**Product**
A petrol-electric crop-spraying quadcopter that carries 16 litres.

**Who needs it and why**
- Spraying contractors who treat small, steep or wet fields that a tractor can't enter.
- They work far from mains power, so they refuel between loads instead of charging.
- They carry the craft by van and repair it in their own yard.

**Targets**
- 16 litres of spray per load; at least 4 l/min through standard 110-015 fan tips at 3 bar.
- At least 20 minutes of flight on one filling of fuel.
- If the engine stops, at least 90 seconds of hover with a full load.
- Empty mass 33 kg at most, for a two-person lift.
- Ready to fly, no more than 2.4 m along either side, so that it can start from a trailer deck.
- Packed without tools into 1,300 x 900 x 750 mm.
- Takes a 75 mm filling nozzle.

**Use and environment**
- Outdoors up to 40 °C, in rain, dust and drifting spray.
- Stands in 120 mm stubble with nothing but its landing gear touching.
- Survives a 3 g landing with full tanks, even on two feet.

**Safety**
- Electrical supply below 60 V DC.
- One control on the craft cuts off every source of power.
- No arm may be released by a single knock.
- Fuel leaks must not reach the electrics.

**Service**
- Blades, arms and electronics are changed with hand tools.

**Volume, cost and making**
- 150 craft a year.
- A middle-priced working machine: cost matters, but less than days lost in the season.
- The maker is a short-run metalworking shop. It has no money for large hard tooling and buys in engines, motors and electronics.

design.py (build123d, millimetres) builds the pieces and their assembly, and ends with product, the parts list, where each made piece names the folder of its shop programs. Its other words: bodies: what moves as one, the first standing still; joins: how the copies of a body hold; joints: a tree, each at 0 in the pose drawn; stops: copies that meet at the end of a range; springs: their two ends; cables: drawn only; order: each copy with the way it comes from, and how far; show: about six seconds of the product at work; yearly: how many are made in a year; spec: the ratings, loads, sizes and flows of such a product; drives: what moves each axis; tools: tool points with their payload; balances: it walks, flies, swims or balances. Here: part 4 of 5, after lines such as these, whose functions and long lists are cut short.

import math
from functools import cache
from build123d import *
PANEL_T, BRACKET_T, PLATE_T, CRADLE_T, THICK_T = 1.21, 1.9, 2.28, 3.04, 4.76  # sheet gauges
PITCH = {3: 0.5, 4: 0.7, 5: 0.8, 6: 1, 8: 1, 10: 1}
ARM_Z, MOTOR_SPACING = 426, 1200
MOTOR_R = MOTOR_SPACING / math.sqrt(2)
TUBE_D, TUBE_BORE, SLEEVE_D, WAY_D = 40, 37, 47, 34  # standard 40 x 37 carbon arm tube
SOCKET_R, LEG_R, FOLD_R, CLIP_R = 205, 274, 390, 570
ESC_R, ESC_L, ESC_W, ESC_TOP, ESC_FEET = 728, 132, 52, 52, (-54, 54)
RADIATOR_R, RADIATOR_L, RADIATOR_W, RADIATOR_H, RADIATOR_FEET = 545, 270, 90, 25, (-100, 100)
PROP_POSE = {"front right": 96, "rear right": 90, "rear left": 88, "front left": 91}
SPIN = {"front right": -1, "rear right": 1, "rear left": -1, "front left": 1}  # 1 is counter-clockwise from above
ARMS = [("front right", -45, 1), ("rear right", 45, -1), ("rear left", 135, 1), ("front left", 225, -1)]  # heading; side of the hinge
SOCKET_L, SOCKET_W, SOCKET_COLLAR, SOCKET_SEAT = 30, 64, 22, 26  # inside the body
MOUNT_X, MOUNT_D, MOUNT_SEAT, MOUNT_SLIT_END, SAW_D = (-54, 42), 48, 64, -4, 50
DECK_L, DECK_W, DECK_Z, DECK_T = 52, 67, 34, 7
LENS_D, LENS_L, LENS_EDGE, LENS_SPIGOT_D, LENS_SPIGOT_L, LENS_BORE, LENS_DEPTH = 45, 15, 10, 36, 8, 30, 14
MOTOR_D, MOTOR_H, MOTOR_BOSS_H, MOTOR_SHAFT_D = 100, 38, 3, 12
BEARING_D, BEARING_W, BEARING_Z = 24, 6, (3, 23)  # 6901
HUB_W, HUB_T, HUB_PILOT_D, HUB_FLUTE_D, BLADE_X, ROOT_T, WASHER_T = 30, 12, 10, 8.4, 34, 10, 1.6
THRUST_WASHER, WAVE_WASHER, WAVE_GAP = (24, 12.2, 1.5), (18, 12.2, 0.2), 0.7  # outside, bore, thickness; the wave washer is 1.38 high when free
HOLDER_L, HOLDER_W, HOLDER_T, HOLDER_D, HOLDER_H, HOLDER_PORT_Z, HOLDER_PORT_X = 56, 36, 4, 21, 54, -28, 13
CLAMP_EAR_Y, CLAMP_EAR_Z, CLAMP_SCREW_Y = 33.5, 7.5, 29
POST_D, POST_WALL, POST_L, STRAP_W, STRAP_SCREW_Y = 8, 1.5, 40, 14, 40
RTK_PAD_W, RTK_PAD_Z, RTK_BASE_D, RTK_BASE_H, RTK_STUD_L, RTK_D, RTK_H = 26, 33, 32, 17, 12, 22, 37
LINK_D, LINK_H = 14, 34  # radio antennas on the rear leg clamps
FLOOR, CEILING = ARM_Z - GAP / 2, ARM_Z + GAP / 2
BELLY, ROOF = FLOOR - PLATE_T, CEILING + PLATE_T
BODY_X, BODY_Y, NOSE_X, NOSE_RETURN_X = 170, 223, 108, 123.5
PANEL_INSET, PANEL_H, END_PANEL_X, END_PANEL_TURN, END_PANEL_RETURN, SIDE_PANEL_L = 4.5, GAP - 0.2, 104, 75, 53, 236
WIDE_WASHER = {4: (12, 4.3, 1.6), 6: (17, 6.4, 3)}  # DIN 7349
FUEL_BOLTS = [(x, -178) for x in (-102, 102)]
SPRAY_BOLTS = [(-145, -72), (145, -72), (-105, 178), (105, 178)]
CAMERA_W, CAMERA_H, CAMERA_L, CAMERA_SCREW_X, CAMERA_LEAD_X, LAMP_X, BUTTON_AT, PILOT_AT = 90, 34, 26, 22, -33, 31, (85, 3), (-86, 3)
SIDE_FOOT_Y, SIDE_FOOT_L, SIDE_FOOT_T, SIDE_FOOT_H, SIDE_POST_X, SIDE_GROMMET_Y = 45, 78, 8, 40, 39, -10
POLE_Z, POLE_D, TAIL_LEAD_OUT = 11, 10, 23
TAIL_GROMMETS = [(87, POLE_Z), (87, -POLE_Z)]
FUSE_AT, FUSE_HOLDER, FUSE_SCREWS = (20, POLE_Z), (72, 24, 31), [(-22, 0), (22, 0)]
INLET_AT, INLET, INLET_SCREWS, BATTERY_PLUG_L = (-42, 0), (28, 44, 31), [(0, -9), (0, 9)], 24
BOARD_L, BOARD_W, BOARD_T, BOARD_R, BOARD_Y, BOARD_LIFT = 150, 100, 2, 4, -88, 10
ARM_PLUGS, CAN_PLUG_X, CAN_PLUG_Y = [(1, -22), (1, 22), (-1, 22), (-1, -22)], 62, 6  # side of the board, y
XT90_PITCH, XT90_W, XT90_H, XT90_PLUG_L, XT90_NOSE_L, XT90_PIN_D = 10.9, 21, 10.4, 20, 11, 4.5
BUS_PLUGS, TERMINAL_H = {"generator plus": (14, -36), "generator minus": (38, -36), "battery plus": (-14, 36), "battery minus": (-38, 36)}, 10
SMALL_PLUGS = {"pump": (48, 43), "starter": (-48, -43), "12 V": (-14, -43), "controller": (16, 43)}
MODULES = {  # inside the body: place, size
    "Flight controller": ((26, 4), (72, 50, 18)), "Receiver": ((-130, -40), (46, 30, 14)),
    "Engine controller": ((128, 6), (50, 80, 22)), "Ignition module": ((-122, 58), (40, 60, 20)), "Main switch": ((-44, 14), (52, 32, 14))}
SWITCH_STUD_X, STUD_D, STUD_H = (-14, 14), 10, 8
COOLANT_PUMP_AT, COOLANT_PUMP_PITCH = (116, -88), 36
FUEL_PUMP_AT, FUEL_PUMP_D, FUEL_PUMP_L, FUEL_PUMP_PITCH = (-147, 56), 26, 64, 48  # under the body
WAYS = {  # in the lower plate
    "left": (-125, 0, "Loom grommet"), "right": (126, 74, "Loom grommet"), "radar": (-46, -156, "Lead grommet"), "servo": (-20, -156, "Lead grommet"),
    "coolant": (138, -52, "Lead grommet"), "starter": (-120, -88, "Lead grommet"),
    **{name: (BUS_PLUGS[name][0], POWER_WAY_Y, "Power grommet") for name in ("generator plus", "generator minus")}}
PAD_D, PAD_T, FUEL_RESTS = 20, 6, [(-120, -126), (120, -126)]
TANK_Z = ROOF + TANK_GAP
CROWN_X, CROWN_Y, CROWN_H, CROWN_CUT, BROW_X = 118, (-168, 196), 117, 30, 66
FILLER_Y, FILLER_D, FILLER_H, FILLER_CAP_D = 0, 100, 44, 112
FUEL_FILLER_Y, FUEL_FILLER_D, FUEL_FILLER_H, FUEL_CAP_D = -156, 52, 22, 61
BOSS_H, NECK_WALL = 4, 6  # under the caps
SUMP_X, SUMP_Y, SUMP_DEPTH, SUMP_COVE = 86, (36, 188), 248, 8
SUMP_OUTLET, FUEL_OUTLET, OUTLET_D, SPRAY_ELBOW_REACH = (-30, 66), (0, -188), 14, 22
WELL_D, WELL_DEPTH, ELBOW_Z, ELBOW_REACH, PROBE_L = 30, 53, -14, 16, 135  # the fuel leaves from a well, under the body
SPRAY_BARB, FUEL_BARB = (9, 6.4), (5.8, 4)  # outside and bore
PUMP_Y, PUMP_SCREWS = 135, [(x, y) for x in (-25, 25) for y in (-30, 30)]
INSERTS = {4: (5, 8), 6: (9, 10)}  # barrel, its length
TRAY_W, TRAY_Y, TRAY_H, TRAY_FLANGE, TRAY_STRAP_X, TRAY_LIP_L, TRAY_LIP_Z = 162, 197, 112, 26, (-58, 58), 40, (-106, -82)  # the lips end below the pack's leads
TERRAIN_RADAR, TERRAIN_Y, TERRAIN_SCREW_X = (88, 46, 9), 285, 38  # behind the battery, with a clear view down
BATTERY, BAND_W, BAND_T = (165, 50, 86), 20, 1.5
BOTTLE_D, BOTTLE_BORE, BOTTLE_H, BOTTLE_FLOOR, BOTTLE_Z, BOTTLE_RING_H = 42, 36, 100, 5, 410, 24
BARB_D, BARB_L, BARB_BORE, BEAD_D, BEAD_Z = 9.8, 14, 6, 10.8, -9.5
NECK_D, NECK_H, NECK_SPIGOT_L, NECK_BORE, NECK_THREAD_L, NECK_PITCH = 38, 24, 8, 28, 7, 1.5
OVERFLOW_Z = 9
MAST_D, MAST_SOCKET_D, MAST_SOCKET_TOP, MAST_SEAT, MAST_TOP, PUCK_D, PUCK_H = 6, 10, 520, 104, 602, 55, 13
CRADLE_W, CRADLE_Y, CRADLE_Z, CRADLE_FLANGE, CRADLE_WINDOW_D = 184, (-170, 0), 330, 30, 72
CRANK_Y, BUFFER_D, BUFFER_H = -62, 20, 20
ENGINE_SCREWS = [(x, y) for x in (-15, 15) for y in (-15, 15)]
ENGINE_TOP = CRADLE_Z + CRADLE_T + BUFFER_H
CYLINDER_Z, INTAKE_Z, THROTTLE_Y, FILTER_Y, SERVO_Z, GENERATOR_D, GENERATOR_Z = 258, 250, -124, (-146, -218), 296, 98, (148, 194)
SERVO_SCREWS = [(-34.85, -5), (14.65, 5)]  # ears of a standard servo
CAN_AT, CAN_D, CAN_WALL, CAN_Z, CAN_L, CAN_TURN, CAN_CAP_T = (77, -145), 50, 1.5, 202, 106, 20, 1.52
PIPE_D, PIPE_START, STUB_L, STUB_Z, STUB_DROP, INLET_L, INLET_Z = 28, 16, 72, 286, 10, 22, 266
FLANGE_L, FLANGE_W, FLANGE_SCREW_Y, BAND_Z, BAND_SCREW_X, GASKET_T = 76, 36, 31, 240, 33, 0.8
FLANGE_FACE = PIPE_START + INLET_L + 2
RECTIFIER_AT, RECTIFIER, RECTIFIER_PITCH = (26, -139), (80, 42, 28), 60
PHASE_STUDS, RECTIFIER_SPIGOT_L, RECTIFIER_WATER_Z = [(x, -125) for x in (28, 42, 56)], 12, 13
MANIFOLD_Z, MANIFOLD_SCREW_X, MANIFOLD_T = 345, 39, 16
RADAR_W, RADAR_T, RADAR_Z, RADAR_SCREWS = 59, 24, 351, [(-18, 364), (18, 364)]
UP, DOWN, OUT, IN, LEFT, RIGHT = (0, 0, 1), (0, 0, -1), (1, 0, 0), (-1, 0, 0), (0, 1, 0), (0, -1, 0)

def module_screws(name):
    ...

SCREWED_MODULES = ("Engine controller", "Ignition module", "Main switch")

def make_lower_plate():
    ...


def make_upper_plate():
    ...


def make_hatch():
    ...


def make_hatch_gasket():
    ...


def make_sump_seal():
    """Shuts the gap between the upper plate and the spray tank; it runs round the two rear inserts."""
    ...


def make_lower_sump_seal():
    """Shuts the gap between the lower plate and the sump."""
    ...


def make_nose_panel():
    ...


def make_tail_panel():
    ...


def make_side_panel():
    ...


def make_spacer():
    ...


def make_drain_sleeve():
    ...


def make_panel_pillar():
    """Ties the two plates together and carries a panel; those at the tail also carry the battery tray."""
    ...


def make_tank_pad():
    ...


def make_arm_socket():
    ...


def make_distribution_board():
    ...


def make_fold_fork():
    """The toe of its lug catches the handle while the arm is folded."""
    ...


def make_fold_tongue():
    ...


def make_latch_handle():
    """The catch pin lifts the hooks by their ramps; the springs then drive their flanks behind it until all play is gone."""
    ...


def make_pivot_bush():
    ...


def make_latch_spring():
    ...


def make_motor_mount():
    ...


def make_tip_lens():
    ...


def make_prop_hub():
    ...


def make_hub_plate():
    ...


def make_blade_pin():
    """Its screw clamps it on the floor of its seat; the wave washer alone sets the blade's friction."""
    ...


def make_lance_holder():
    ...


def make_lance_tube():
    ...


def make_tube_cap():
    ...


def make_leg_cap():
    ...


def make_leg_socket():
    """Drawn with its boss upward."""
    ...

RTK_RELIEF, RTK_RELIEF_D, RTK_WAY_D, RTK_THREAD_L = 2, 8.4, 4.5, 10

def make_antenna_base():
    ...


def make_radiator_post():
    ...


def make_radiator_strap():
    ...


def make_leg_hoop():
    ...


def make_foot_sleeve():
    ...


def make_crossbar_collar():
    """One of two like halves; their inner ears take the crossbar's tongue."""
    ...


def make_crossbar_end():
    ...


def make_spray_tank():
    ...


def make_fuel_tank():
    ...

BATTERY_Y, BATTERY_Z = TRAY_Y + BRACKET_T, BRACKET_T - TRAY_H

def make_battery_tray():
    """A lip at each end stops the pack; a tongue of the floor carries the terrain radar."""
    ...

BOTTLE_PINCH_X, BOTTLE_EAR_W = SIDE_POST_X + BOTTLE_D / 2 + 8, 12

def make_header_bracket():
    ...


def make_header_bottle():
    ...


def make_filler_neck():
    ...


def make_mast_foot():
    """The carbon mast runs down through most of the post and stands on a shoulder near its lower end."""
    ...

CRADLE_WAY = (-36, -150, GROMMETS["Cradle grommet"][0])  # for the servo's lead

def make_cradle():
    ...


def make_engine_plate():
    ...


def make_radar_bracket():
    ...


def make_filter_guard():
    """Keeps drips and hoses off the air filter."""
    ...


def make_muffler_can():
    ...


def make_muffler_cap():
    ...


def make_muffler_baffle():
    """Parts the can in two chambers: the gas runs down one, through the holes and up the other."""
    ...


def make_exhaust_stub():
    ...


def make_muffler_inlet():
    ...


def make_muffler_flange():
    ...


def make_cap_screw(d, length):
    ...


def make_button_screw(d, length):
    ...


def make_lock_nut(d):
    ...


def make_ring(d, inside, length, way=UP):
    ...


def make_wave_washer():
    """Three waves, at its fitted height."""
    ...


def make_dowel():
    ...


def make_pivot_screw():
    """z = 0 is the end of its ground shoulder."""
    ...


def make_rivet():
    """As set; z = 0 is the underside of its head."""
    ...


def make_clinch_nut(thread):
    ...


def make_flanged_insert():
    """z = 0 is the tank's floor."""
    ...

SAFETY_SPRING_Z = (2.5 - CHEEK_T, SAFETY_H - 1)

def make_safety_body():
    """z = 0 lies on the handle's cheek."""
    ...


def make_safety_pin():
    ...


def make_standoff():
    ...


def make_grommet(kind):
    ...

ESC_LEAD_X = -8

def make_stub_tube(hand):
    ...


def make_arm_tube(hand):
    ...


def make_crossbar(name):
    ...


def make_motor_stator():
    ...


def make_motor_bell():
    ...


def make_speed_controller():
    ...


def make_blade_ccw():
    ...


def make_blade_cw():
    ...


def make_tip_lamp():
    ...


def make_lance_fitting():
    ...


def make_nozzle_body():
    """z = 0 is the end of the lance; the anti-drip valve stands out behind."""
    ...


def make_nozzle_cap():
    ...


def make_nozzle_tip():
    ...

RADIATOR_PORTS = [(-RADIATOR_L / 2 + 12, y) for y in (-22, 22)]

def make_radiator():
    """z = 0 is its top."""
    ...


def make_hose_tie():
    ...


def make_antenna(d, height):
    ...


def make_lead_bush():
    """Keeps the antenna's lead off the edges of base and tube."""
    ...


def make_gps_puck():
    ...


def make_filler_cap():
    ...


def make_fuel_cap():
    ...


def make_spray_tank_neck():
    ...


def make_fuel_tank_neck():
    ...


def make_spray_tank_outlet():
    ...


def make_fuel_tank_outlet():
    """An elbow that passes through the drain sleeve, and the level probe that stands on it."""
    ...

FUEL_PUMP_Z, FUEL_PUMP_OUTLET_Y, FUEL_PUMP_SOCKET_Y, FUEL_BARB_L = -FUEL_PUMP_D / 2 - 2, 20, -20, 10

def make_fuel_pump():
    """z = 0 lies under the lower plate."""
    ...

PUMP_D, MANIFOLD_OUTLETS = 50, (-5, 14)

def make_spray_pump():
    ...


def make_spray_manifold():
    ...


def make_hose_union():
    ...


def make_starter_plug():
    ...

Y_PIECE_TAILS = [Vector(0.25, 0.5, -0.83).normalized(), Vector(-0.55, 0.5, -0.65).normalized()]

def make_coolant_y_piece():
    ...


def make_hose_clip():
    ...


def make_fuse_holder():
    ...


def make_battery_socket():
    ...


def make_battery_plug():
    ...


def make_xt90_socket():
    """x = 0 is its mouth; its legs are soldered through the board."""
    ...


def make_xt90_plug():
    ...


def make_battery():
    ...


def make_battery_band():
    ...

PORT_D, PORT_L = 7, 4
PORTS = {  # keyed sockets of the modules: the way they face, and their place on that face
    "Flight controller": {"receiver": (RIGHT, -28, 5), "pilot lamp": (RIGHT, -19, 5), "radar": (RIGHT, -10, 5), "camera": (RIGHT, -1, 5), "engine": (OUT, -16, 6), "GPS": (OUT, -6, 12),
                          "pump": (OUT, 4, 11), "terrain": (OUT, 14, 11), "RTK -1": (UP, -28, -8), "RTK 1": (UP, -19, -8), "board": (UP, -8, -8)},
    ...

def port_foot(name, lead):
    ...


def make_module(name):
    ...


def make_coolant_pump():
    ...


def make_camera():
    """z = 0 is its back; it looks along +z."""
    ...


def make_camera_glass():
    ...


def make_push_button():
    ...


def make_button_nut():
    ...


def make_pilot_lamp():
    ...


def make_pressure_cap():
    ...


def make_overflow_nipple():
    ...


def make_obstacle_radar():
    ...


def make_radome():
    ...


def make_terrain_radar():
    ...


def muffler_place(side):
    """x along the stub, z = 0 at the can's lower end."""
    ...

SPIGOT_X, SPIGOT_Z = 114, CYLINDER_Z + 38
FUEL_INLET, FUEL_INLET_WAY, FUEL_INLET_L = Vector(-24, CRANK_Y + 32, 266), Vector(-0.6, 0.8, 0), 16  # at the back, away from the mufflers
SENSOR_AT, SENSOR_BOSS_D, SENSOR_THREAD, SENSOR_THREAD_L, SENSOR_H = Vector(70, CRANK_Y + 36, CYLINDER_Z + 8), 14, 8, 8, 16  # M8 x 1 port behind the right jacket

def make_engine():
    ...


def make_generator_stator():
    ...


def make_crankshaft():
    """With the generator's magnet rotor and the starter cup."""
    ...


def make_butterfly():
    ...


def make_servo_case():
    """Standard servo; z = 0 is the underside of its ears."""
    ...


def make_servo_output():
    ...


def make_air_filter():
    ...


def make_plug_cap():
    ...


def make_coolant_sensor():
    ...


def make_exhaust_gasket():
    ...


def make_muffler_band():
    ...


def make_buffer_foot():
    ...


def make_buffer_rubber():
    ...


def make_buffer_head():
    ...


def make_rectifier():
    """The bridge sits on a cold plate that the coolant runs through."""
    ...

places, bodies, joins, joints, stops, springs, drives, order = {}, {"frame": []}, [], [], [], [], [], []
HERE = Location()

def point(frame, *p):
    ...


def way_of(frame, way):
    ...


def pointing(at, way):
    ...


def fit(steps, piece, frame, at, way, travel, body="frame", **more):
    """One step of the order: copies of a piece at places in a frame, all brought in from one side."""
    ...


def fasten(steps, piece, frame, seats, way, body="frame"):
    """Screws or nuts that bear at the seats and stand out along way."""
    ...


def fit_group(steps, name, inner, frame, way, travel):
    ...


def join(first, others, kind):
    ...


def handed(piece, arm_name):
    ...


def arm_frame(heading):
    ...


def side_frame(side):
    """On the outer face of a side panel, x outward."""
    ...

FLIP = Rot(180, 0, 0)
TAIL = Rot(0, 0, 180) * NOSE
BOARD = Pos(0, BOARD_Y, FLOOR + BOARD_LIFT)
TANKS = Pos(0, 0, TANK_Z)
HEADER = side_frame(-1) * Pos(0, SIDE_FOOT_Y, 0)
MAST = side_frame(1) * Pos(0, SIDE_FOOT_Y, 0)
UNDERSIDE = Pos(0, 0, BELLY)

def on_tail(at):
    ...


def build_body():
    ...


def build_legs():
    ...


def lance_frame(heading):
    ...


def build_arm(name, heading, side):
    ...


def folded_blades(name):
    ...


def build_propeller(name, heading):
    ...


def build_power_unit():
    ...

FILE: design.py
def build_tanks():
    join("Upper plate-1", [*fit(order, "Tank pad", HERE, [Pos(*p, ROOF) for p in FUEL_RESTS], UP, 10), fit(order, "Sump seal", HERE, Pos(0, 0, ROOF), UP, 10)], "glue")
    for piece, bolts, outlet, cap, cap_y, neck_h in (("Fuel tank", FUEL_BOLTS, (*FUEL_OUTLET, -WELL_DEPTH), "Fuel cap", FUEL_FILLER_Y, FUEL_FILLER_H), ("Spray tank", SPRAY_BOLTS, (*SUMP_OUTLET, -SUMP_DEPTH), "Filler cap", FILLER_Y, FILLER_H)):
        steps = []
        shell = fit(steps, piece, TANKS, HERE, None, 0)
        join(shell, fit(steps, "Insert M6", TANKS, [Pos(*p, 0) for p in bolts], DOWN, 15), "press")  # all inserts are knurled and melted in
        if piece == "Spray tank":
            join(shell, fit(steps, "Insert M4", TANKS, [Pos(x, PUMP_Y + y, -SUMP_DEPTH) * FLIP for x, y in PUMP_SCREWS], DOWN, 15), "press")
        fittings = [fit(steps, piece + " outlet", TANKS, Pos(*outlet), DOWN, PROBE_L + 10), fit(steps, piece + " neck", TANKS, Pos(0, cap_y, CROWN_H + BOSS_H), UP, 15)]
        join(shell, fittings, "weld")  # hot-plate welded
        fit_group(order, piece.lower(), steps, HERE, UP, 300)
        fit(order, "Wide washer M6", HERE, [Pos(*p, BELLY) * FLIP for p in bolts], DOWN, 10)
        fasten(order, "Cap screw M6x70, nylon patch", HERE, [(*p, BELLY - WIDE_WASHER[6][2]) for p in bolts], DOWN)
        fit(order, cap, TANKS, Pos(0, cap_y, CROWN_H + neck_h), UP, 35)
    pump = TANKS * Pos(0, PUMP_Y, -SUMP_DEPTH)
    fit(order, "Spray pump", pump, HERE, DOWN, 20)
    fit(order, "Wide washer M4", pump, [Pos(*p, -3) * FLIP for p in PUMP_SCREWS], DOWN, 10)
    fasten(order, "Button screw M4x10, thread lock", pump, [(*p, -3 - WIDE_WASHER[4][2]) for p in PUMP_SCREWS], DOWN)

    battery = fit(order, "Battery", UNDERSIDE, Pos(0, BATTERY_Y, BATTERY_Z), None, 0, path=[[0, 0, 3], [0, 120, 0]])
    for band in fit(order, "Battery strap", UNDERSIDE, [Pos(x, 0, 0) for x in TRAY_STRAP_X], None, 0, in_place="wound"):
        join(band, [battery, "Battery tray-1"], "tie")
    join("Battery socket-1", fit(order, "Battery plug", TAIL, on_tail(INLET_AT), IN, 20), "press")  # sprung contacts, pulled by hand

    at = HEADER * Pos(SIDE_POST_X, 0, BOTTLE_Z - ARM_Z)
    bottle = fit(order, "Header bottle", at, HERE, UP, 50)
    join(bottle, "Header bracket-1", "clamp")
    fasten(order, "Cap screw M4x20", HEADER, [(BOTTLE_PINCH_X, BOTTLE_EAR_W / 2, 0)], LEFT)
    fasten(order, "Lock nut M4", HEADER, [(BOTTLE_PINCH_X, -BOTTLE_EAR_W / 2, 0)], RIGHT)
    steps = []
    y_piece = fit(steps, "Coolant Y piece", at, HERE, None, 0)
    join(y_piece, fit(steps, "Hose clip", at, Pos(0, 0, BEAD_Z / 2), UP, 12), "clamp")
    fit_group(order, "header hose", steps, at, DOWN, 20)
    join(bottle, y_piece, "press")
    neck = fit(order, "Filler neck", at, Pos(0, 0, BOTTLE_H), UP, 15)
    join(neck, bottle, "glue")
    fit(order, "Overflow nipple", at, pointing((0, NECK_D / 2, BOTTLE_H + OVERFLOW_Z), LEFT), LEFT, 8)
    fit(order, "Pressure cap", at, Pos(0, 0, BOTTLE_H + NECK_H), UP, 30)
    at = MAST * Pos(SIDE_POST_X, 0, -ARM_Z)
    mast = fit(order, "Mast", at, Pos(0, 0, MAST_SOCKET_TOP - MAST_SEAT), UP, MAST_SEAT + 10)
    join(mast, ["Mast foot-1", fit(order, "GPS puck", at, Pos(0, 0, MAST_TOP), UP, 20)], "glue")


build_body()
build_power_unit()
build_legs()
for arm_data in ARMS:
    build_arm(*arm_data)
build_tanks()
for arm_data in ARMS:
    build_propeller(*arm_data[:2])

# ---------------------------------------------------------------- cables and hoses
# Supply rails
#   50 V bus: generator, three 6 AWG phase leads, water-cooled rectifier, 25 mm2; 118 to 130 A in loaded hover, 148 A at most. The 12S battery floats on it
#     and adds the peaks, 224 A: 25 mm2 through a 300 A anti-spark plug, a 250 A fuse and the 300 A main switch. The board's terminals bear 250 A.
#   12 V avionics: its own 5 A converter on the distribution board behind a 2 A fuse; load 1.6 A.
#   12 V engine: a second 5 A converter and fuse; load 2.4 A, 3.4 A while the servo moves. Through a 3 A fuse it also feeds the flight controller's back-up input.
# Loads, their driver or input, and their cable
#   rotor motors: speed controller on each arm, 32 A in hover, 93 A peak; XT90 plug, 2 x 10 AWG and a CAN pair through the tubes, three 12 AWG phase leads
#   tip lamps: their speed controller; lamp lead in the tube
#   spray pump and flow meter: its own driver behind a 5 A fuse, 50 V 1.2 A; pump lead, and a signal lead from the flight controller
#   coolant pump 15 W, fuel pump and its valve 9 W, ignition 4 W, throttle servo 12 W, coolant sensor, fuel level probe: engine controller, 1 W; a lead each; crank encoder: ignition module, by its own lead
#   camera 6 W, receiver 3 W, radars 3.5 W, pilot lamp, GPS puck and RTK antennas 1.7 W: flight controller, 5 W; a lead each; coax from the link antennas to the receiver
#   stop button: two poles, a lead each; one opens the supply of ignition and fuel valve, the other holds the main switch on, so the bus loses both its sources
#   starting: a hand-held geared starter, 1 kW and 12 N m, turns the crank by its cup; the red lead feeds it from the bus behind a 20 A fuse
cables = []
BLACK_LEAD, RED_LEAD, CLEAR_HOSE = "black rubber", "red plastic", "#d5d9d6 plastic"
BUNDLE_R, TWIST_R, TWIST_TURNS, TWIST_X = 3.8, 11.5, 4, (FOLD_R + 30, ESC_R - 74)


def cable(d, finish, *way_points):
    """Each point is (x, y, z) and a direction on the frame, or comes from on()."""
    through = [p if isinstance(p, list) else ["frame", list(p[0]), list(Vector(p[1]).normalized())] for p in way_points]
    cables.append({"d": d, "finish": finish, "through": through})


def on(body, frame, at, way):
    return [body, point(frame, *at), way_of(frame, Vector(way).normalized())]


def plug(at, height):
    return point(BOARD, *at, BOARD_T + height), UP


def lug(name, way):
    return point(BOARD, *BUS_PLUGS[name], BOARD_T + TERMINAL_H + 7), way


def mirrored(sx, *way_points):
    return [((sx * x, y, z), (sx * u, v, w)) for (x, y, z), (u, v, w) in way_points]


def out_of(name, lead):
    way = Vector(PORTS[name][lead][0])
    return Vector(*MODULES[name][0], FLOOR) + port_foot(name, lead) + way * PORT_L, way


def into(name, lead):
    at, way = out_of(name, lead)
    return at, -way


def down_through(name, dx=0, dy=0, way=DOWN):
    return (WAYS[name][0] + dx, WAYS[name][1] + dy, FLOOR - PLATE_T / 2), way


def twist(body, frame, phase):
    """A loose twist in the outer tube holds the 66 mm of lead that the folded knuckle draws out."""
    quarters, length = 4 * TWIST_TURNS, TWIST_X[1] - TWIST_X[0]
    for k in range(quarters + 1):
        spot = Vector(0, BUNDLE_R + (TWIST_R - BUNDLE_R) * min(k, quarters - k, 4) / 4, 0).rotate(Axis.X, phase + 90 * k)
        yield on(body, frame, spot + (TWIST_X[0] + length * k / quarters, 0, 0), Vector(OUT) + Vector(OUT).cross(spot) * (2 * math.pi * TWIST_TURNS / length))


UNION_AT, UNION_WAY = (772, 0, -54), (1, 0, -0.3)
FC, ECU, CDI = "Flight controller", "Engine controller", "Ignition module"
for (name, heading, side), (sx, plug_y) in zip(ARMS, ARM_PLUGS):
    arm, frame, front = f"arm {name}", arm_frame(heading), "front" in name
    slot = ESC_R + ESC_LEAD_X
    pole = lambda s: (point(BOARD, sx * (BOARD_L / 2 + XT90_PLUG_L), plug_y + s * XT90_PITCH / 2, BOARD_T + XT90_H / 2), (sx, 0, 0))
    lane = lambda x, z: [] if front else mirrored(sx, ((x, -30, z), LEFT), ((x - 8, 80, z), LEFT))
    can = [plug((sx * CAN_PLUG_X, math.copysign(CAN_PLUG_Y, plug_y)), 10), *mirrored(sx, ((84, -102, 432), (1, -0.5, 0)) if front else ((84, -76, 436), (1, 0.5, 0)))]
    cores = [(5.5, RED_LEAD, [pole(-sx), *lane(120 + 4 * sx, 429)], 210, -3), (5.5, BLACK_LEAD, [pole(sx), *lane(120 - 4 * sx, 429)], 330, 4), (2.5, BLACK_LEAD, can + lane(120, 434), 90, -10)]
    for d, finish, inside, phase, along in cores:  # plus, minus, CAN
        _, u, v = Vector(0, BUNDLE_R, 0).rotate(Axis.X, phase)
        cable(d, finish, *inside, on("frame", frame, (SOCKET_R - SOCKET_L + 14, u, v), OUT), on("frame", frame, (FOLD_R - 30, u, v), OUT),
              *twist(arm, frame, phase), on(arm, frame, (slot + along - 26, u, v - 2), OUT), on(arm, frame, (slot + along, 0, 22), UP))
    for y in (-8, 0, 8):
        cable(4.5, BLACK_LEAD, on(arm, frame, (ESC_R + ESC_L / 2, y, DECK_Z + 3), OUT), on(arm, frame, (MOTOR_R - 43, y, DECK_Z + 3), OUT))
    cable(2, RED_LEAD, on(arm, frame, (slot + 12, 0, 22), DOWN), on(arm, frame, (slot + 30, 0, 4), OUT), on(arm, frame, (MOTOR_R + MOUNT_X[1] - LENS_SPIGOT_L, 0, 0), OUT))
    coax = [on("frame", frame, at, way) for at, way in (((LEG_R, 0, RTK_PAD_Z + RTK_BASE_H - 8), DOWN), ((LEG_R, 0, 19), DOWN), ((LEG_R - 10, 0, 10), IN), ((SOCKET_R - SOCKET_L + 10, 0, 10), IN))]
    if front:
        cable(2.5, BLACK_LEAD, *coax, *mirrored(sx, ((84, -92, 440), (-1, 0.3, 0)), ((26, -88, 438), IN), ((3, -62, 438), LEFT)), into(FC, f"RTK {sx}"))
    else:
        across = [((70, 24, 440), IN), ((-100, 24, 440), IN)] if sx > 0 else []
        cable(2.5, BLACK_LEAD, *coax, *mirrored(sx, ((110, 90, 440), RIGHT)), *across, ((-139.5 + 4.5 * sx, -14, 438), RIGHT), into("Receiver", f"link {sx}"))

    outlet = ((sx * 54, CRADLE_Y[1] + MANIFOLD_T / 2, MANIFOLD_Z + MANIFOLD_OUTLETS[front]), (sx, 0, 0))
    lance = on(arm, lance_frame(heading), (-HOLDER_PORT_X - 6, 0, HOLDER_PORT_Z), OUT)
    if front:
        cable(8, CLEAR_HOSE, outlet, *mirrored(sx, ((134, 14, 362), (1, -0.4, 0.1)), ((174, -100, 374), (0.45, -1, 0)), ((236, -178, 376), (0.7, -1, 0))),
              on(arm, frame, (RADIATOR_R + RADIATOR_FEET[0] - 15, 0, -36), OUT), on(arm, frame, (RADIATOR_R + RADIATOR_FEET[1] + 15, 0, -38), OUT), on(arm, frame, UNION_AT, UNION_WAY), lance)
        fit(order, "Hose union", frame, pointing(UNION_AT, UNION_WAY), DOWN, 40, arm)  # hangs in its hose
    else:
        cable(8, CLEAR_HOSE, outlet, *mirrored(sx, ((130, 40, 346), (1, 1, 0.1)), ((238, 176, 372), (0.8, 1, 0.1))),
              on(arm, frame, (FOLD_R + 70, 0, -36), OUT), on(arm, frame, (CLIP_R + 2.5, 0, -TUBE_D / 2 - 5.5), OUT), on(arm, frame, (680, 0, -38), (1, 0, -0.2)), lance)

# Coolant, in one ring: pump, right jacket, right radiator, left jacket, left radiator, header, rectifier, pump.
Y_PIECE = HEADER * Pos(SIDE_POST_X, 0, BOTTLE_Z - ARM_Z - BARB_L - 5)
radiator_outlets = {}
for name, heading, side in (ARMS[0], ARMS[3]):
    inlet, radiator_outlets[side] = (on(f"arm {name}", arm_frame(heading), (RADIATOR_R + x, y * side, -CLAMP_EAR_Z - POST_L - THICK_T - RADIATOR_H - 8), DOWN) for x, y in RADIATOR_PORTS)
    cable(12, BLACK_LEAD, inlet, *mirrored(side, ((262, -262, 290), (-0.4, 1, 0)), ((226, -150, 296), (-0.5, 1, 0.15)), ((160, -80, 304), (-1, 0.2, -0.15)), ((SPIGOT_X, CRANK_Y - 14, SPIGOT_Z), IN)))
cable(12, BLACK_LEAD, ((COOLANT_PUMP_AT[0] + 32, COOLANT_PUMP_AT[1], BELLY - 50), OUT), ((182, -68, 323), (0, 0.6, -0.8)), ((148, CRANK_Y + 14, SPIGOT_Z), IN), ((SPIGOT_X, CRANK_Y + 14, SPIGOT_Z), IN))
cable(12, BLACK_LEAD, radiator_outlets[1], ((288, -230, 298), (-0.5, 1, 0)), ((235, -120, 318), (-0.4, 1, 0.1)), ((188, -10, 316), (-0.6, 1, -0.1)), ((110, 28, 304), IN), ((-134, 28, 296), IN),
      ((-172, -10, SPIGOT_Z), RIGHT), ((-134, CRANK_Y + 14, SPIGOT_Z), OUT), ((-SPIGOT_X, CRANK_Y + 14, SPIGOT_Z), OUT))
cable(12, BLACK_LEAD, radiator_outlets[-1], ((-290, -228, 298), (0.4, 1, 0)), ((-244, -120, 316), (0.3, 1, 0.5)), on("frame", Y_PIECE, Y_PIECE_TAILS[0] * 22, -Y_PIECE_TAILS[0]))
RECTIFIER_FOOT = Vector(*RECTIFIER_AT, CRADLE_Z + CRADLE_T)
cold_plate = [(RECTIFIER_FOOT + (s * (RECTIFIER[0] / 2 + RECTIFIER_SPIGOT_L), 0, RECTIFIER_WATER_Z), OUT) for s in (-1, 1)]
cable(12, BLACK_LEAD, on("frame", Y_PIECE, Y_PIECE_TAILS[1] * 22, Y_PIECE_TAILS[1]), ((-150, -100, 348), (0.6, -0.8, 0)), ((-92, RECTIFIER_AT[1], 346), OUT), cold_plate[0])
cable(12, BLACK_LEAD, cold_plate[1], ((COOLANT_PUMP_AT[0], COOLANT_PUMP_AT[1] - 15, BELLY - 65), LEFT))

# Spray liquid and fuel
PUMP_Z = TANK_Z - SUMP_DEPTH - PUMP_D / 2 - 3
cable(12, CLEAR_HOSE, ((SUMP_OUTLET[0], SUMP_OUTLET[1] - SPRAY_ELBOW_REACH, TANK_Z - SUMP_DEPTH + ELBOW_Z), RIGHT), ((8, 2, 188), (1, 0, -0.1)), ((46, 44, PUMP_Z), LEFT), ((46, PUMP_Y - 40, PUMP_Z), LEFT))
cable(12, CLEAR_HOSE, ((46, PUMP_Y + 40, PUMP_Z), LEFT), ((86, 215, 200), (1, 0, 0.4)), ((126, 170, 224), (0, -1, 0.3)), ((100, 50, 258), (-0.5, -1, 0.2)), ((42, 12, 276), (-1, -0.1, 0.2)), ((0, MANIFOLD_T / 2, MANIFOLD_Z - 22), UP))
FUEL_PUMP = Vector(*FUEL_PUMP_AT, BELLY + FUEL_PUMP_Z)
cable(7, BLACK_LEAD, ((FUEL_OUTLET[0] - ELBOW_REACH, FUEL_OUTLET[1], TANK_Z - WELL_DEPTH + ELBOW_Z), IN), ((-84, -186, 385), IN), ((-138, -128, 385), LEFT), ((-152, -40, 385), LEFT),
      (FUEL_PUMP - (0, FUEL_PUMP_L / 2 + FUEL_BARB_L, 0), LEFT))
cable(7, BLACK_LEAD, (FUEL_PUMP + (FUEL_PUMP_D / 2 + FUEL_BARB_L, FUEL_PUMP_OUTLET_Y, 0), OUT), ((-100, 72, 358), (0, -0.2, -1)), ((-100, 50, 290), (0.1, -0.5, -1)), ((-66, 10, 266), (0.8, -0.6, 0)),
      (FUEL_INLET + FUEL_INLET_WAY * FUEL_INLET_L, -FUEL_INLET_WAY))

# 50 V bus
STUD_TOP = RECTIFIER_FOOT.Z + RECTIFIER[2] + STUD_H
for k, stud in zip((-1, 0, 1), PHASE_STUDS):
    cable(8.5, BLACK_LEAD, ((36, CRANK_Y + 34, 171 - 10 * k), (0.75, 0.66, 0)), ((94 + 9 * k, -12, 222 - 4 * k), (0.4, 0, 1)), ((108 + 9.5 * k, -16, 310), UP),
          ((82 + 7 * k, -42 - 6 * k, 378 + 3 * k), (-0.7, -0.7, 0.3)), ((stud[0] + 8, -92, 381), (-0.4, -1, -0.1)), ((*stud, STUD_TOP + 4), RIGHT))
for finish, pole in ((RED_LEAD, "generator plus"), (BLACK_LEAD, "generator minus")):
    cable(10, finish, ((*WAYS[pole][:2], STUD_TOP), UP), ((*WAYS[pole][:2], FLOOR), UP), lug(pole, LEFT))


def behind(x, z, way, out=TAIL_LEAD_OUT):
    return on("frame", TAIL, (x, -PANEL_T / 2 - out, z), way)


PLUG_BACK, INLET_BACK = INLET_AT[0] - INLET[0] / 2 - BATTERY_PLUG_L, INLET_AT[0] + INLET[0] / 2
for finish, z in ((RED_LEAD, POLE_Z), (BLACK_LEAD, -POLE_Z)):
    cable(10, finish, ((BATTERY[0] / 2, 232, 334 - z / 2), OUT), ((128 + 0.75 * z, 237, 380 + z / 4), UP), behind(PLUG_BACK, z, OUT))
cable(10, RED_LEAD, behind(INLET_BACK, POLE_Z, OUT), behind(FUSE_AT[0] - FUSE_HOLDER[0] / 2, POLE_Z, OUT))


def to_the_bay(z, low):
    """From the fuse's end through its grommet, and forward between the sump and the tank bolt."""
    return [behind(FUSE_AT[0] + FUSE_HOLDER[0] / 2, z, OUT), behind(TAIL_GROMMETS[0][0], z, (0.26, 1, 0), 0), ((-91.8, 180, ARM_Z + z), RIGHT), ((-95, 58, low), (0.1, -1, 0))]


switch_in, switch_out = (Vector(*MODULES["Main switch"][0], FLOOR) + (x, 0, MODULES["Main switch"][1][2] + STUD_H + 5) for x in SWITCH_STUD_X)
cable(10, RED_LEAD, *to_the_bay(POLE_Z, 428), (switch_in, (1, -0.35, 0)))
cable(10, RED_LEAD, (switch_out, (0.25, -1, 0)), lug("battery plus", (0.25, -1, 0)))
cable(10, BLACK_LEAD, behind(INLET_BACK, -POLE_Z, OUT), *to_the_bay(-POLE_Z, 414), ((-82, -6, 422), (0.6, -1, 0.2)), lug("battery minus", (1, -0.9, 0)))
cable(5, BLACK_LEAD, plug(SMALL_PLUGS["pump"], 15), ((60, -34, 445), (1, 1, 0)), ((94, 24, 424), (0, 1, -0.4)), ((111, 61, 422), (0.7, 1, -0.4)), down_through("right", -4, -2),
      ((104, 110, 260), (-0.1, 0.3, -1)), ((96, PUMP_Y - 8, 205), (-0.3, 0, -1)), ((60, PUMP_Y - 8, PUMP_Z), IN))
STARTER_PLUG, STARTER_WAY = (-188, -78, 240), (-0.75, 0, -0.66)
cable(6, RED_LEAD, plug(SMALL_PLUGS["starter"], 15), ((-64, -119, 446), (-1, 0.8, 0)), ((-101, -96, 431), (-1, 0.3, -0.5)), down_through("starter"), ((-126, -108, 350), (-0.3, -0.4, -1)),
      ((-156, -104, 285), (-0.3, 0.4, -1)), (Vector(STARTER_PLUG) - Vector(STARTER_WAY) * 20, STARTER_WAY), (STARTER_PLUG, STARTER_WAY))
fit(order, "Starter plug", HERE, pointing(STARTER_PLUG, STARTER_WAY), IN, 250)  # hangs on its lead

# 12 V and signals; those to the nose lie under the board
cable(4, RED_LEAD, plug(SMALL_PLUGS["controller"], 10), ((17, -26, 440), LEFT), into(FC, "board"))
cable(4, RED_LEAD, plug(SMALL_PLUGS["12 V"], 16), ((-8, -116, 445), (0.4, 1, 0)), ((24, -80, 445), (1, 0.4, 0)), ((66, -54, 434), (0.6, 0.8, -0.5)), ((80, -30, 420), (0.7, 0.7, -0.4)), into(ECU, "12 V"))
cable(3, BLACK_LEAD, out_of(FC, "engine"), into(ECU, "controller"))
cable(3, BLACK_LEAD, out_of(FC, "receiver"), ((-14, -35, 407), IN), into("Receiver", "controller"))
cable(2, BLACK_LEAD, out_of(FC, "pump"), ((88, 40, 415), (0.4, 1, 0)), ((110, 68, 411), (1, 0.8, 0)), down_through("right", -5, 4), ((108, 116, 260), (-0.1, 0.3, -1)), ((98, PUMP_Y, 205), (-0.3, 0, -1)), ((60, PUMP_Y, PUMP_Z), IN))
cable(3, BLACK_LEAD, out_of(FC, "terrain"), ((92, 56, 411), (0.3, 1, 0)), ((112, 80, 411), OUT), down_through("right", -1, 7), ((116, 170, 340), (-0.1, 1, -0.6)), ((92, 262, 284), (-0.5, 1, -0.1)),
      ((TERRAIN_RADAR[0] / 2, TERRAIN_Y, BELLY - TRAY_H - TERRAIN_RADAR[2] / 2), IN))
cable(2, BLACK_LEAD, out_of(FC, "pilot lamp"), ((7, -46, 404), RIGHT), ((-30, -78, 404), (-1, -1, 0)), ((-60, -140, 406), (-0.3, -1, 0)), ((PILOT_AT[0], PANEL_INSET - BODY_Y + PANEL_T / 2 + 1, ARM_Z + PILOT_AT[1]), RIGHT))
cable(3, BLACK_LEAD, out_of(FC, "radar"), ((-18, -80, 404.5), (-1, -1, 0)), ((-46, -126, 406), (0, -1, 0.2)), ((-46, -146, 411), RIGHT), down_through("radar"), ((-46, -157, 385), DOWN),
      ((-46, -170, 372), RIGHT), ((-52, -184, 362), (0, -0.3, -1)), ((-RADAR_W / 2, -184, 346), OUT))
cable(4, BLACK_LEAD, out_of(FC, "camera"), ((-10, -84, 404.5), (-1, -1, 0)), ((-33, -130, 406), RIGHT), ((CAMERA_LEAD_X, -196, ARM_Z), RIGHT), ((CAMERA_LEAD_X, PANEL_INSET - BODY_Y - PANEL_T / 2, ARM_Z), RIGHT))
cable(3, BLACK_LEAD, out_of(ECU, "servo"), ((80, -44, 405), (-0.3, -1, 0)), ((0, -108, 404.5), (-1, -0.5, 0)), ((-20, -130, 407), (0, -1, 0.2)), ((-20, -146, 411), RIGHT), down_through("servo"),
      ((*CRADLE_WAY[:2], CRADLE_Z), DOWN), ((-46, -138, 316), (-0.2, 1, 0)), ((-30.3, THROTTLE_Y, 316), OUT))
cable(3, BLACK_LEAD, out_of(ECU, "ignition"), ((0, 32.5, 404.5), IN), into(CDI, "supply"))
cable(3, BLACK_LEAD, out_of(ECU, "coolant"), down_through("coolant", 1.6), ((134, -58, 380), (-0.6, -0.6, -0.5)), ((COOLANT_PUMP_AT[0] + 11, COOLANT_PUMP_AT[1] + 14, 376), (-0.6, -0.8, 0)))
cable(3, BLACK_LEAD, out_of(ECU, "probe"), down_through("coolant", -1.6), ((139, -80, 385), RIGHT), ((136, -150, 386), (-0.3, -1, 0)), ((84, -188, 386), IN), ((FUEL_OUTLET[0] + 7.5, FUEL_OUTLET[1], TANK_Z - WELL_DEPTH + ELBOW_Z), IN))
cable(3, BLACK_LEAD, out_of(ECU, "fuel"), down_through("right", 4, -4), ((112, 40, 386), (-0.6, -1, 0)), ((80, 26, 385), IN), ((-90, 26, 385), IN), (FUEL_PUMP + (FUEL_PUMP_D / 2 + PORT_L, FUEL_PUMP_SOCKET_Y, 0), IN))
button_back = lambda dx: ((BUTTON_AT[0] + dx, PANEL_INSET - BODY_Y + 29.4, ARM_Z + BUTTON_AT[1]), LEFT)
cable(3, BLACK_LEAD, button_back(3), ((88, -138, 405), LEFT), ((92, -76, 405), (0.3, 1, 0)), into(ECU, "stop"))
cable(3, BLACK_LEAD, button_back(-3), ((80, -138, 406), LEFT), ((50, -104, 409), (-1, 0.6, 0)), ((-20, -56, 409), (-1, 0.8, 0)), ((-40, -30, 410), LEFT), into("Main switch", "stop"))
cable(3, BLACK_LEAD, out_of(CDI, "encoder"), down_through("left", -7, 4), ((-118, -6, 320), (0.3, -0.1, -1)), ((-70, -18, 230), (0.7, -0.1, -1)), ((-30, CRANK_Y + 16, 205), (1, -0.6, 0)))
cable(6, BLACK_LEAD, out_of(CDI, "spark -1"), down_through("left", -2, 0, (0, -0.25, -1)), ((-136, -12, 330), (-0.1, -0.1, -1)), ((-138, -18, 280), DOWN), ((-138, CRANK_Y + 22, CYLINDER_Z), RIGHT))
cable(6, BLACK_LEAD, out_of(CDI, "spark 1"), down_through("left", 6, 0, (0, -0.25, -1)), ((-108, 0, 300), (0.3, 0.1, -1)), ((-40, 18, 236), OUT), ((100, 16, 238), (1, 0, 0.1)), ((138, -18, 254), (0, -1, 0.2)), ((138, CRANK_Y + 22, CYLINDER_Z), RIGHT))
cable(3, BLACK_LEAD, on("frame", MAST, (SIDE_POST_X, 0, MAST_TOP - ARM_Z), DOWN), on("frame", MAST, (SIDE_POST_X, 0, -SIDE_FOOT_H / 2 - 4), DOWN), on("frame", MAST, (SIDE_POST_X - 4, -24, -44), RIGHT),
      on("frame", side_frame(1), (22, SIDE_GROMMET_Y, -8), (-0.6, 0, 0.8)), on("frame", side_frame(1), (0, SIDE_GROMMET_Y, 2), IN), ((120, -8, 438), IN), into(FC, "GPS"))
cable(3, BLACK_LEAD, out_of(ECU, "temperature"), down_through("right", 5, 4), ((132, 68, 310), (0, -0.4, -1)), ((118, 24, 281), (-0.7, -0.7, -0.2)), ((88, 7, 270), (-1, -0.1, -0.3)),
      (SENSOR_AT + Vector(LEFT) * SENSOR_H, RIGHT))


def copies(name, piece):
    return [at * piece for at in places[name]]


if __name__ == "__main__":
    assembly = Compound(children=[
        *copies("Lower plate", make_lower_plate()),  # Lower plate
        *copies("Clinch nut", make_clinch_nut(4)),  # Clinch nut
        *copies("Loom grommet", make_grommet("Loom grommet")),  # Loom grommet
        *copies("Lead grommet", make_grommet("Lead grommet")),  # Lead grommet
        *copies("Power grommet", make_grommet("Power grommet")),  # Power grommet
        *copies("Arm socket", make_arm_socket()),  # Arm socket
        *copies("Stub tube", make_stub_tube(1)),  # Stub tube
        *copies("Left stub tube", make_stub_tube(-1)),  # Left stub tube
        *copies("Blind rivet", make_rivet()),  # Blind rivet
        *copies("Standoff", make_standoff()),  # Standoff
        *copies("Distribution board", make_distribution_board()),  # Distribution board
        *copies("Flight controller", make_module("Flight controller")),  # Flight controller
        *copies("Receiver", make_module("Receiver")),  # Receiver
        *copies("Engine controller", make_module("Engine controller")),  # Engine controller
        *copies("Ignition module", make_module("Ignition module")),  # Ignition module
        *copies("Main switch", make_module("Main switch")),  # Main switch
        *copies("XT90 socket", make_xt90_socket()),  # XT90 socket
        *copies("XT90 plug", make_xt90_plug()),  # XT90 plug
        *copies("Fuel pump", make_fuel_pump()),  # Fuel pump
        *copies("Coolant pump", make_coolant_pump()),  # Coolant pump
        *copies("Nose panel", make_nose_panel()),  # Nose panel
        *copies("Camera", make_camera()),  # Camera
        *copies("Camera lamp", make_camera_glass()),  # Camera lamp
        *copies("Camera lens", make_camera_glass()),  # Camera lens
        *copies("Stop button", make_push_button()),  # Stop button
        *copies("Button nut", make_button_nut()),  # Button nut
        *copies("Pilot lamp", make_pilot_lamp()),  # Pilot lamp
        *copies("Tail panel", make_tail_panel()),  # Tail panel
        *copies("Grommet", make_grommet("Grommet")),  # Grommet
        *copies("Blind grommet", make_grommet("Blind grommet")),  # Blind grommet
        *copies("Fuse holder", make_fuse_holder()),  # Fuse holder
        *copies("Battery socket", make_battery_socket()),  # Battery socket
        *copies("Side panel", make_side_panel()),  # Side panel
        *copies("Header bracket", make_header_bracket()),  # Header bracket
        *copies("Mast foot", make_mast_foot()),  # Mast foot
        *copies("Spacer", make_spacer()),  # Spacer
        *copies("Panel pillar", make_panel_pillar()),  # Panel pillar
        *copies("Drain sleeve", make_drain_sleeve()),  # Drain sleeve
        *copies("Upper plate", make_upper_plate()),  # Upper plate
        *copies("Hatch nut", make_clinch_nut(3)),  # Hatch nut
        *copies("Hatch gasket", make_hatch_gasket()),  # Hatch gasket
        *copies("Hatch", make_hatch()),  # Hatch
        *copies("Sump seal", make_sump_seal()),  # Sump seal
        *copies("Lower sump seal", make_lower_sump_seal()),  # Lower sump seal
        *copies("Engine", make_engine()),  # Engine
        *copies("Generator stator", make_generator_stator()),  # Generator stator
        *copies("Crankshaft", make_crankshaft()),  # Crankshaft
        *copies("Throttle butterfly", make_butterfly()),  # Throttle butterfly
        *copies("Plug cap", make_plug_cap()),  # Plug cap
        *copies("Coolant sensor", make_coolant_sensor()),  # Coolant sensor
        *copies("Throttle servo case", make_servo_case()),  # Throttle servo case
        *copies("Throttle servo output", make_servo_output()),  # Throttle servo output
        *copies("Muffler can", make_muffler_can()),  # Muffler can
        *copies("Exhaust stub", make_exhaust_stub()),  # Exhaust stub
        *copies("Muffler inlet", make_muffler_inlet()),  # Muffler inlet
        *copies("Muffler baffle", make_muffler_baffle()),  # Muffler baffle
        *copies("Muffler cap", make_muffler_cap()),  # Muffler cap
        *copies("Muffler flange", make_muffler_flange()),  # Muffler flange
        *copies("Muffler band", make_muffler_band()),  # Muffler band
        *copies("Exhaust gasket", make_exhaust_gasket()),  # Exhaust gasket
        *copies("Air filter", make_air_filter()),  # Air filter
        *copies("Cradle", make_cradle()),  # Cradle
        *copies("Cradle grommet", make_grommet("Cradle grommet")),  # Cradle grommet
        *copies("Radar bracket", make_radar_bracket()),  # Radar bracket
        *copies("Filter guard", make_filter_guard()),  # Filter guard
        *copies("Terrain radar", make_terrain_radar()),  # Terrain radar
        *copies("Obstacle radar", make_obstacle_radar()),  # Obstacle radar
        *copies("Radome", make_radome()),  # Radome
        *copies("Spray manifold", make_spray_manifold()),  # Spray manifold
        *copies("Rectifier", make_rectifier()),  # Rectifier
        *copies("Buffer foot", make_buffer_foot()),  # Buffer foot
        *copies("Buffer rubber", make_buffer_rubber()),  # Buffer rubber
        *copies("Buffer head", make_buffer_head()),  # Buffer head
        *copies("Engine plate", make_engine_plate()),  # Engine plate
        *copies("Leg socket", make_leg_socket()),  # Leg socket
        *copies("Leg cap", make_leg_cap()),  # Leg cap
        *copies("Antenna base", make_antenna_base()),  # Antenna base
        *copies("Lead bush", make_lead_bush()),  # Lead bush
        *copies("RTK antenna", make_antenna(RTK_D, RTK_H)),  # RTK antenna
        *copies("Link antenna", make_antenna(LINK_D, LINK_H)),  # Link antenna
        *copies("Leg hoop", make_leg_hoop()),  # Leg hoop
        *copies("Foot sleeve", make_foot_sleeve()),  # Foot sleeve
        *copies("Front crossbar", make_crossbar("Front crossbar")),  # Front crossbar
        *copies("Crossbar end", make_crossbar_end()),  # Crossbar end
        *copies("Crossbar collar", make_crossbar_collar()),  # Crossbar collar
        *copies("Rear crossbar", make_crossbar("Rear crossbar")),  # Rear crossbar
        *copies("Fold fork", make_fold_fork()),  # Fold fork
        *copies("Arm tube", make_arm_tube(1)),  # Arm tube
        *copies("Left arm tube", make_arm_tube(-1)),  # Left arm tube
        *copies("Fold tongue", make_fold_tongue()),  # Fold tongue
        *copies("Pivot bush", make_pivot_bush()),  # Pivot bush
        *copies("Latch pin", make_dowel()),  # Latch pin
        *copies("Motor mount", make_motor_mount()),  # Motor mount
        *copies("Motor stator", make_motor_stator()),  # Motor stator
        *copies("Motor bell", make_motor_bell()),  # Motor bell
        *copies("Motor bearing", make_ring(BEARING_D, MOTOR_SHAFT_D + 0.02, BEARING_W)),  # Motor bearing
        *copies("Speed controller", make_speed_controller()),  # Speed controller
        *copies("Tube cap", make_tube_cap()),  # Tube cap
        *copies("Tip lens", make_tip_lens()),  # Tip lens
        *copies("Tip lamp", make_tip_lamp()),  # Tip lamp
        *copies("Lance holder", make_lance_holder()),  # Lance holder
        *copies("Lance fitting", make_lance_fitting()),  # Lance fitting
        *copies("Lance tube", make_lance_tube()),  # Lance tube
        *copies("Nozzle body", make_nozzle_body()),  # Nozzle body
        *copies("Nozzle cap", make_nozzle_cap()),  # Nozzle cap
        *copies("Nozzle tip", make_nozzle_tip()),  # Nozzle tip
        *copies("Radiator", make_radiator()),  # Radiator
        *copies("Radiator strap", make_radiator_strap()),  # Radiator strap

        *copies("Radiator post", make_radiator_post()),  # Radiator post
        *copies("Washer M8", make_ring(16, 8.4, WASHER_T)),  # Washer M8
        *copies("Pivot screw", make_pivot_screw()),  # Pivot screw
        *copies("Washer M6", make_ring(12, 6.4, WASHER_T)),  # Washer M6
        *copies("Latch spring", make_latch_spring()),  # Latch spring
        *copies("Latch handle", make_latch_handle()),  # Latch handle
        *copies("Safety plunger body", make_safety_body()),  # Safety plunger body
        *copies("Safety plunger pin", make_safety_pin()),  # Safety plunger pin
        *copies("Safety plunger spring", make_ring(5.6, 4.6, SAFETY_SPRING_Z[1] - SAFETY_SPRING_Z[0])),  # Safety plunger spring
        *copies("Hose tie", make_hose_tie()),  # Hose tie
        *copies("Tank pad", make_tank_pad()),  # Tank pad
        *copies("Fuel tank", make_fuel_tank()),  # Fuel tank
        *copies("Insert M6", make_flanged_insert()),  # Insert M6
        *copies("Fuel tank outlet", make_fuel_tank_outlet()),  # Fuel tank outlet
        *copies("Fuel tank neck", make_fuel_tank_neck()),  # Fuel tank neck
        *copies("Wide washer M6", make_ring(*WIDE_WASHER[6])),  # Wide washer M6
        *copies("Fuel cap", make_fuel_cap()),  # Fuel cap
        *copies("Spray tank", make_spray_tank()),  # Spray tank
        *copies("Insert M4", make_ring(INSERTS[4][0], 4, INSERTS[4][1], DOWN)),  # Insert M4
        *copies("Spray tank outlet", make_spray_tank_outlet()),  # Spray tank outlet
        *copies("Spray tank neck", make_spray_tank_neck()),  # Spray tank neck
        *copies("Filler cap", make_filler_cap()),  # Filler cap
        *copies("Spray pump", make_spray_pump()),  # Spray pump
        *copies("Wide washer M4", make_ring(*WIDE_WASHER[4])),  # Wide washer M4
        *copies("Battery tray", make_battery_tray()),  # Battery tray
        *copies("Battery", make_battery()),  # Battery
        *copies("Battery strap", make_battery_band()),  # Battery strap
        *copies("Battery plug", make_battery_plug()),  # Battery plug
        *copies("Header bottle", make_header_bottle()),  # Header bottle
        *copies("Coolant Y piece", make_coolant_y_piece()),  # Coolant Y piece
        *copies("Hose clip", make_hose_clip()),  # Hose clip
        *copies("Filler neck", make_filler_neck()),  # Filler neck
        *copies("Overflow nipple", make_overflow_nipple()),  # Overflow nipple
        *copies("Pressure cap", make_pressure_cap()),  # Pressure cap
        *copies("Mast", make_ring(MAST_D, 4, MAST_TOP - MAST_SOCKET_TOP + MAST_SEAT)),  # Mast
        *copies("GPS puck", make_gps_puck()),  # GPS puck
        *copies("Prop hub", make_prop_hub()),  # Prop hub
        *copies("Blade washer", make_ring(*THRUST_WASHER)),  # Blade washer
        *copies("Wave washer", make_wave_washer()),  # Wave washer
        *copies("Blade pin", make_blade_pin()),  # Blade pin
        *copies("Blade CW", make_blade_cw()),  # Blade CW
        *copies("Hub plate", make_hub_plate()),  # Hub plate
        *copies("Blade CCW", make_blade_ccw()),  # Blade CCW
        *copies("Hose union", make_hose_union()),  # Hose union
        *copies("Starter plug", make_starter_plug()),  # Starter plug
        *copies("Button screw M3x6, nylon patch", make_button_screw(3, 6)),  # Button screw M3x6, nylon patch
        *copies("Button screw M3x8, black, nylon patch", make_button_screw(3, 8)),  # Button screw M3x8, black, nylon patch
        *copies("Button screw M3x8, thread lock", make_button_screw(3, 8)),  # Button screw M3x8, thread lock
        *copies("Button screw M4x10, thread lock", make_button_screw(4, 10)),  # Button screw M4x10, thread lock
        *copies("Button screw M4x35, thread lock", make_button_screw(4, 35)),  # Button screw M4x35, thread lock
        *copies("Button screw M4x8, thread lock", make_button_screw(4, 8)),  # Button screw M4x8, thread lock
        *copies("Button screw M6x10, thread lock", make_button_screw(6, 10)),  # Button screw M6x10, thread lock
        *copies("Button screw M6x30, thread lock", make_button_screw(6, 30)),  # Button screw M6x30, thread lock
        *copies("Cap screw M3x10, thread lock", make_cap_screw(3, 10)),  # Cap screw M3x10, thread lock
        *copies("Cap screw M4x12, heat-proof thread lock", make_cap_screw(4, 12)),  # Cap screw M4x12, heat-proof thread lock
        *copies("Cap screw M4x12, thread lock", make_cap_screw(4, 12)),  # Cap screw M4x12, thread lock
        *copies("Cap screw M4x16, thread lock", make_cap_screw(4, 16)),  # Cap screw M4x16, thread lock
        *copies("Cap screw M4x20", make_cap_screw(4, 20)),  # Cap screw M4x20
        *copies("Cap screw M4x25, thread lock", make_cap_screw(4, 25)),  # Cap screw M4x25, thread lock
        *copies("Cap screw M4x35", make_cap_screw(4, 35)),  # Cap screw M4x35
        *copies("Cap screw M4x60, thread lock", make_cap_screw(4, 60)),  # Cap screw M4x60, thread lock
        *copies("Cap screw M5x20, thread lock", make_cap_screw(5, 20)),  # Cap screw M5x20, thread lock
        *copies("Cap screw M6x16, thread lock", make_cap_screw(6, 16)),  # Cap screw M6x16, thread lock
        *copies("Cap screw M6x70, nylon patch", make_cap_screw(6, 70)),  # Cap screw M6x70, nylon patch
        *copies("Lock nut M4", make_lock_nut(4)),  # Lock nut M4
        *copies("Lock nut M6", make_lock_nut(6)),  # Lock nut M6
    ])

BLACK, ALU, SHEET, STRONG = "black anodised", "aluminium 6061-T6", "aluminium 5052-H32", "aluminium 7075-T6"
MOTOR = "brushless outrunner motor 9616, 100 KV, 50 V 4 kW, sensorless"
ENGINE = "water-cooled two-stroke twin 128 cc with 7.4 kW 50 V motor-generator and crank angle encoder"
NOZZLE = "twin spray nozzle with anti-drip valve, 110-015 fan tips"
CAMERA = "FPV camera with two LED lamps, 12 V 6 W"
RADAR = "obstacle radar 24 GHz, 12 V 2 W"
SERVO = "waterproof throttle servo 40 x 20 with potentiometer, 1 N m"
BUFFER = "rubber buffer mount 20 x 20 M6, stud 18 mm and tapped hole"
BUTTON = "sealed latching stop button 19 mm, two poles, 5 A"
PLUNGER = "index plunger M8x1 with pull ring, 4 mm pin, 4 mm stroke, spring 5 to 12 N, stainless"


def made(name, material, finish, **more):
    return name, {"folder": name.lower().replace(" ", "_"), "material": material, "finish": finish, **more}


def bought(name, sold_as, material, finish, grams, **more):
    return name, {"bought": sold_as, "material": material, "finish": finish, "grams": grams, **more}


def thread(d, at, way, length, male=False, pitch=None):
    return {"male": male, "d": d, "pitch": pitch or PITCH[d], "from": list(at), "to": list(Vector(at) + Vector(way) * length)}


def module(name, sold_as, finish, grams):
    (x, y), _ = MODULES[name]
    threads = [thread(3, (u - x, v - y, 0), UP, 7) for u, v in module_screws(name)] if name in SCREWED_MODULES else []
    return bought(name, sold_as, "aluminium", finish, grams, threads=threads)


def engine_threads():
    threads = [thread(6, (x, CRANK_Y + y, ENGINE_TOP), DOWN, 14) for x, y in ENGINE_SCREWS]
    threads += [thread(3, (x, THROTTLE_Y + y, SERVO_Z - 2.5), DOWN, 6) for x, y in SERVO_SCREWS]
    threads.append(thread(SENSOR_THREAD, SENSOR_AT, RIGHT, SENSOR_THREAD_L + 1))
    for s in (1, -1):
        threads += [thread(4, point(muffler_place(s), -FLANGE_FACE - GASKET_T, y, INLET_Z - CAN_Z), way_of(muffler_place(s), IN), 10) for y in (-FLANGE_SCREW_Y, FLANGE_SCREW_Y)]
        threads.append(thread(4, (s * (CAN_AT[0] - BAND_SCREW_X), CAN_AT[1] + 1, BAND_Z), LEFT, 10))
    return threads


def standard(name):
    kind, size = name.split(",")[0].rsplit(" ", 1)
    return name, {"bought": {"Cap screw": "ISO4762", "Button screw": "ISO7380", "Lock nut": "ISO10511"}[kind] + " " + size, "finish": "blackened steel" if kind == "Cap screw" or "black" in name else "stainless steel"}


def all_arms(**values):
    """The same move on each of the four arms."""
    move = {}
    for name, _, _ in ARMS:
        move.update({f"{joint} {name}": value for joint, value in values.items() if joint != "blades"})
        if "blades" in values:
            move.update({joint: angle * values["blades"] for joint, angle in folded_blades(name).items()})
    return move


STOWED_ROTORS = {f"rotor {name}": SPIN[name] * (90 - pose) for name, pose in PROP_POSE.items()}  # folded blades lie along their arm
LANCE = lance_frame(ARMS[0][1])
product = {
    "name": "Hybrid agricultural spraying quadcopter drone",
    "yearly": 150,
    "pieces": dict([
        *(made(name, ALU, BLACK) for name in ("Lower plate", "Upper plate", "Spacer", "Drain sleeve", "Panel pillar", "Arm socket", "Fold fork", "Fold tongue", "Motor mount", "Prop hub", "Hub plate", "Tube cap", "Leg cap", "Leg socket",
                                              "Radiator post", "Lance tube", "Crossbar collar", "Crossbar end")),
        *(made(name, SHEET, BLACK) for name in ("Nose panel", "Tail panel", "Side panel", "Hatch", "Battery tray", "Radar bracket")),
        *(made(name, ALU, "aluminium") for name in ("Engine plate", "Radiator strap", "Filter guard", "Muffler can", "Muffler baffle", "Muffler cap", "Exhaust stub", "Muffler inlet", "Muffler flange")),
        *(made(name, "PA12", "black plastic") for name in ("Header bracket", "Mast foot")),
        made("Lance holder", "PA6-GF30", "black plastic"),
        made("Cradle", SHEET, "aluminium"),
        made("Latch handle", STRONG, BLACK),
        made("Leg hoop", ALU, BLACK),
        made("Antenna base", ALU, BLACK, threads=[thread(10, (0, 0, -RTK_STUD_L), UP, RTK_STUD_L - RTK_RELIEF, True)]),
        made("Pivot bush", "phosphor bronze", "bronze"),
        made("Blade pin", "stainless steel 303", "stainless steel"),
        *(made(name, "foam", "black rubber") for name in ("Hatch gasket", "Sump seal", "Lower sump seal")),  # closed-cell NBR
        made("Latch spring", "stainless steel 304", "stainless steel"),
        made("Tip lens", "PC", "white plastic"),
        made("Header bottle", "PPSU", "#ddd6e4 plastic"),
        made("Filler neck", "brass C360", "brass", threads=[thread(BOTTLE_D, (0, 0, NECK_H), DOWN, NECK_THREAD_L, True, NECK_PITCH)]),
        made("Tank pad", "rubber NBR", "black rubber"),
        made("Distribution board", "FR4", "green"),
        made("Spray tank", "HDPE", "white plastic"),
        made("Fuel tank", "HDPE", "white plastic"),
        bought("Spray tank neck", "weld-on tank neck 100 x 4", "HDPE", "white plastic", 70, threads=[thread(FILLER_D, (0, 0, FILLER_H - BOSS_H), DOWN, 30, True, 4)]),
        bought("Fuel tank neck", "weld-on tank neck 52 x 4", "HDPE", "white plastic", 16, threads=[thread(FUEL_FILLER_D, (0, 0, FUEL_FILLER_H - BOSS_H), DOWN, 18, True, 4)]),
        bought("Filler cap", "vented tank cap 100 x 4 with gasket", "PP", "black plastic", 70, threads=[thread(FILLER_D, (0, 0, 0), DOWN, 29, pitch=4)]),
        bought("Fuel cap", "vented fuel cap 52 x 4 with gasket", "HDPE", "#f5851f plastic", 20, threads=[thread(FUEL_FILLER_D, (0, 0, 0), DOWN, 17, pitch=4)]),
        bought("Spray tank outlet", f"weld-in elbow barb {SPRAY_BARB[0]} mm with strainer, for a {OUTLET_D} mm hole", "HDPE", "white plastic", 3),
        bought("Fuel tank outlet", f"weld-in elbow barb {FUEL_BARB[0]} mm with strainer and capacitive fuel level probe, for a {OUTLET_D} mm hole", "HDPE", "black plastic", 14),
        *(bought(handed("Stub tube", hand), f"carbon fibre tube 40 x 37, ground to 39.96, cut to 206 and jig-drilled, {hand} hand", "carbon fibre", "#26272b plastic", 58) for hand in ("right", "left")),
        *(bought(handed("Arm tube", hand), f"carbon fibre tube 40 x 37, ground to 39.96, cut to 464, slotted and jig-drilled, {hand} hand", "carbon fibre", "#26272b plastic", 130) for hand in ("right", "left")),
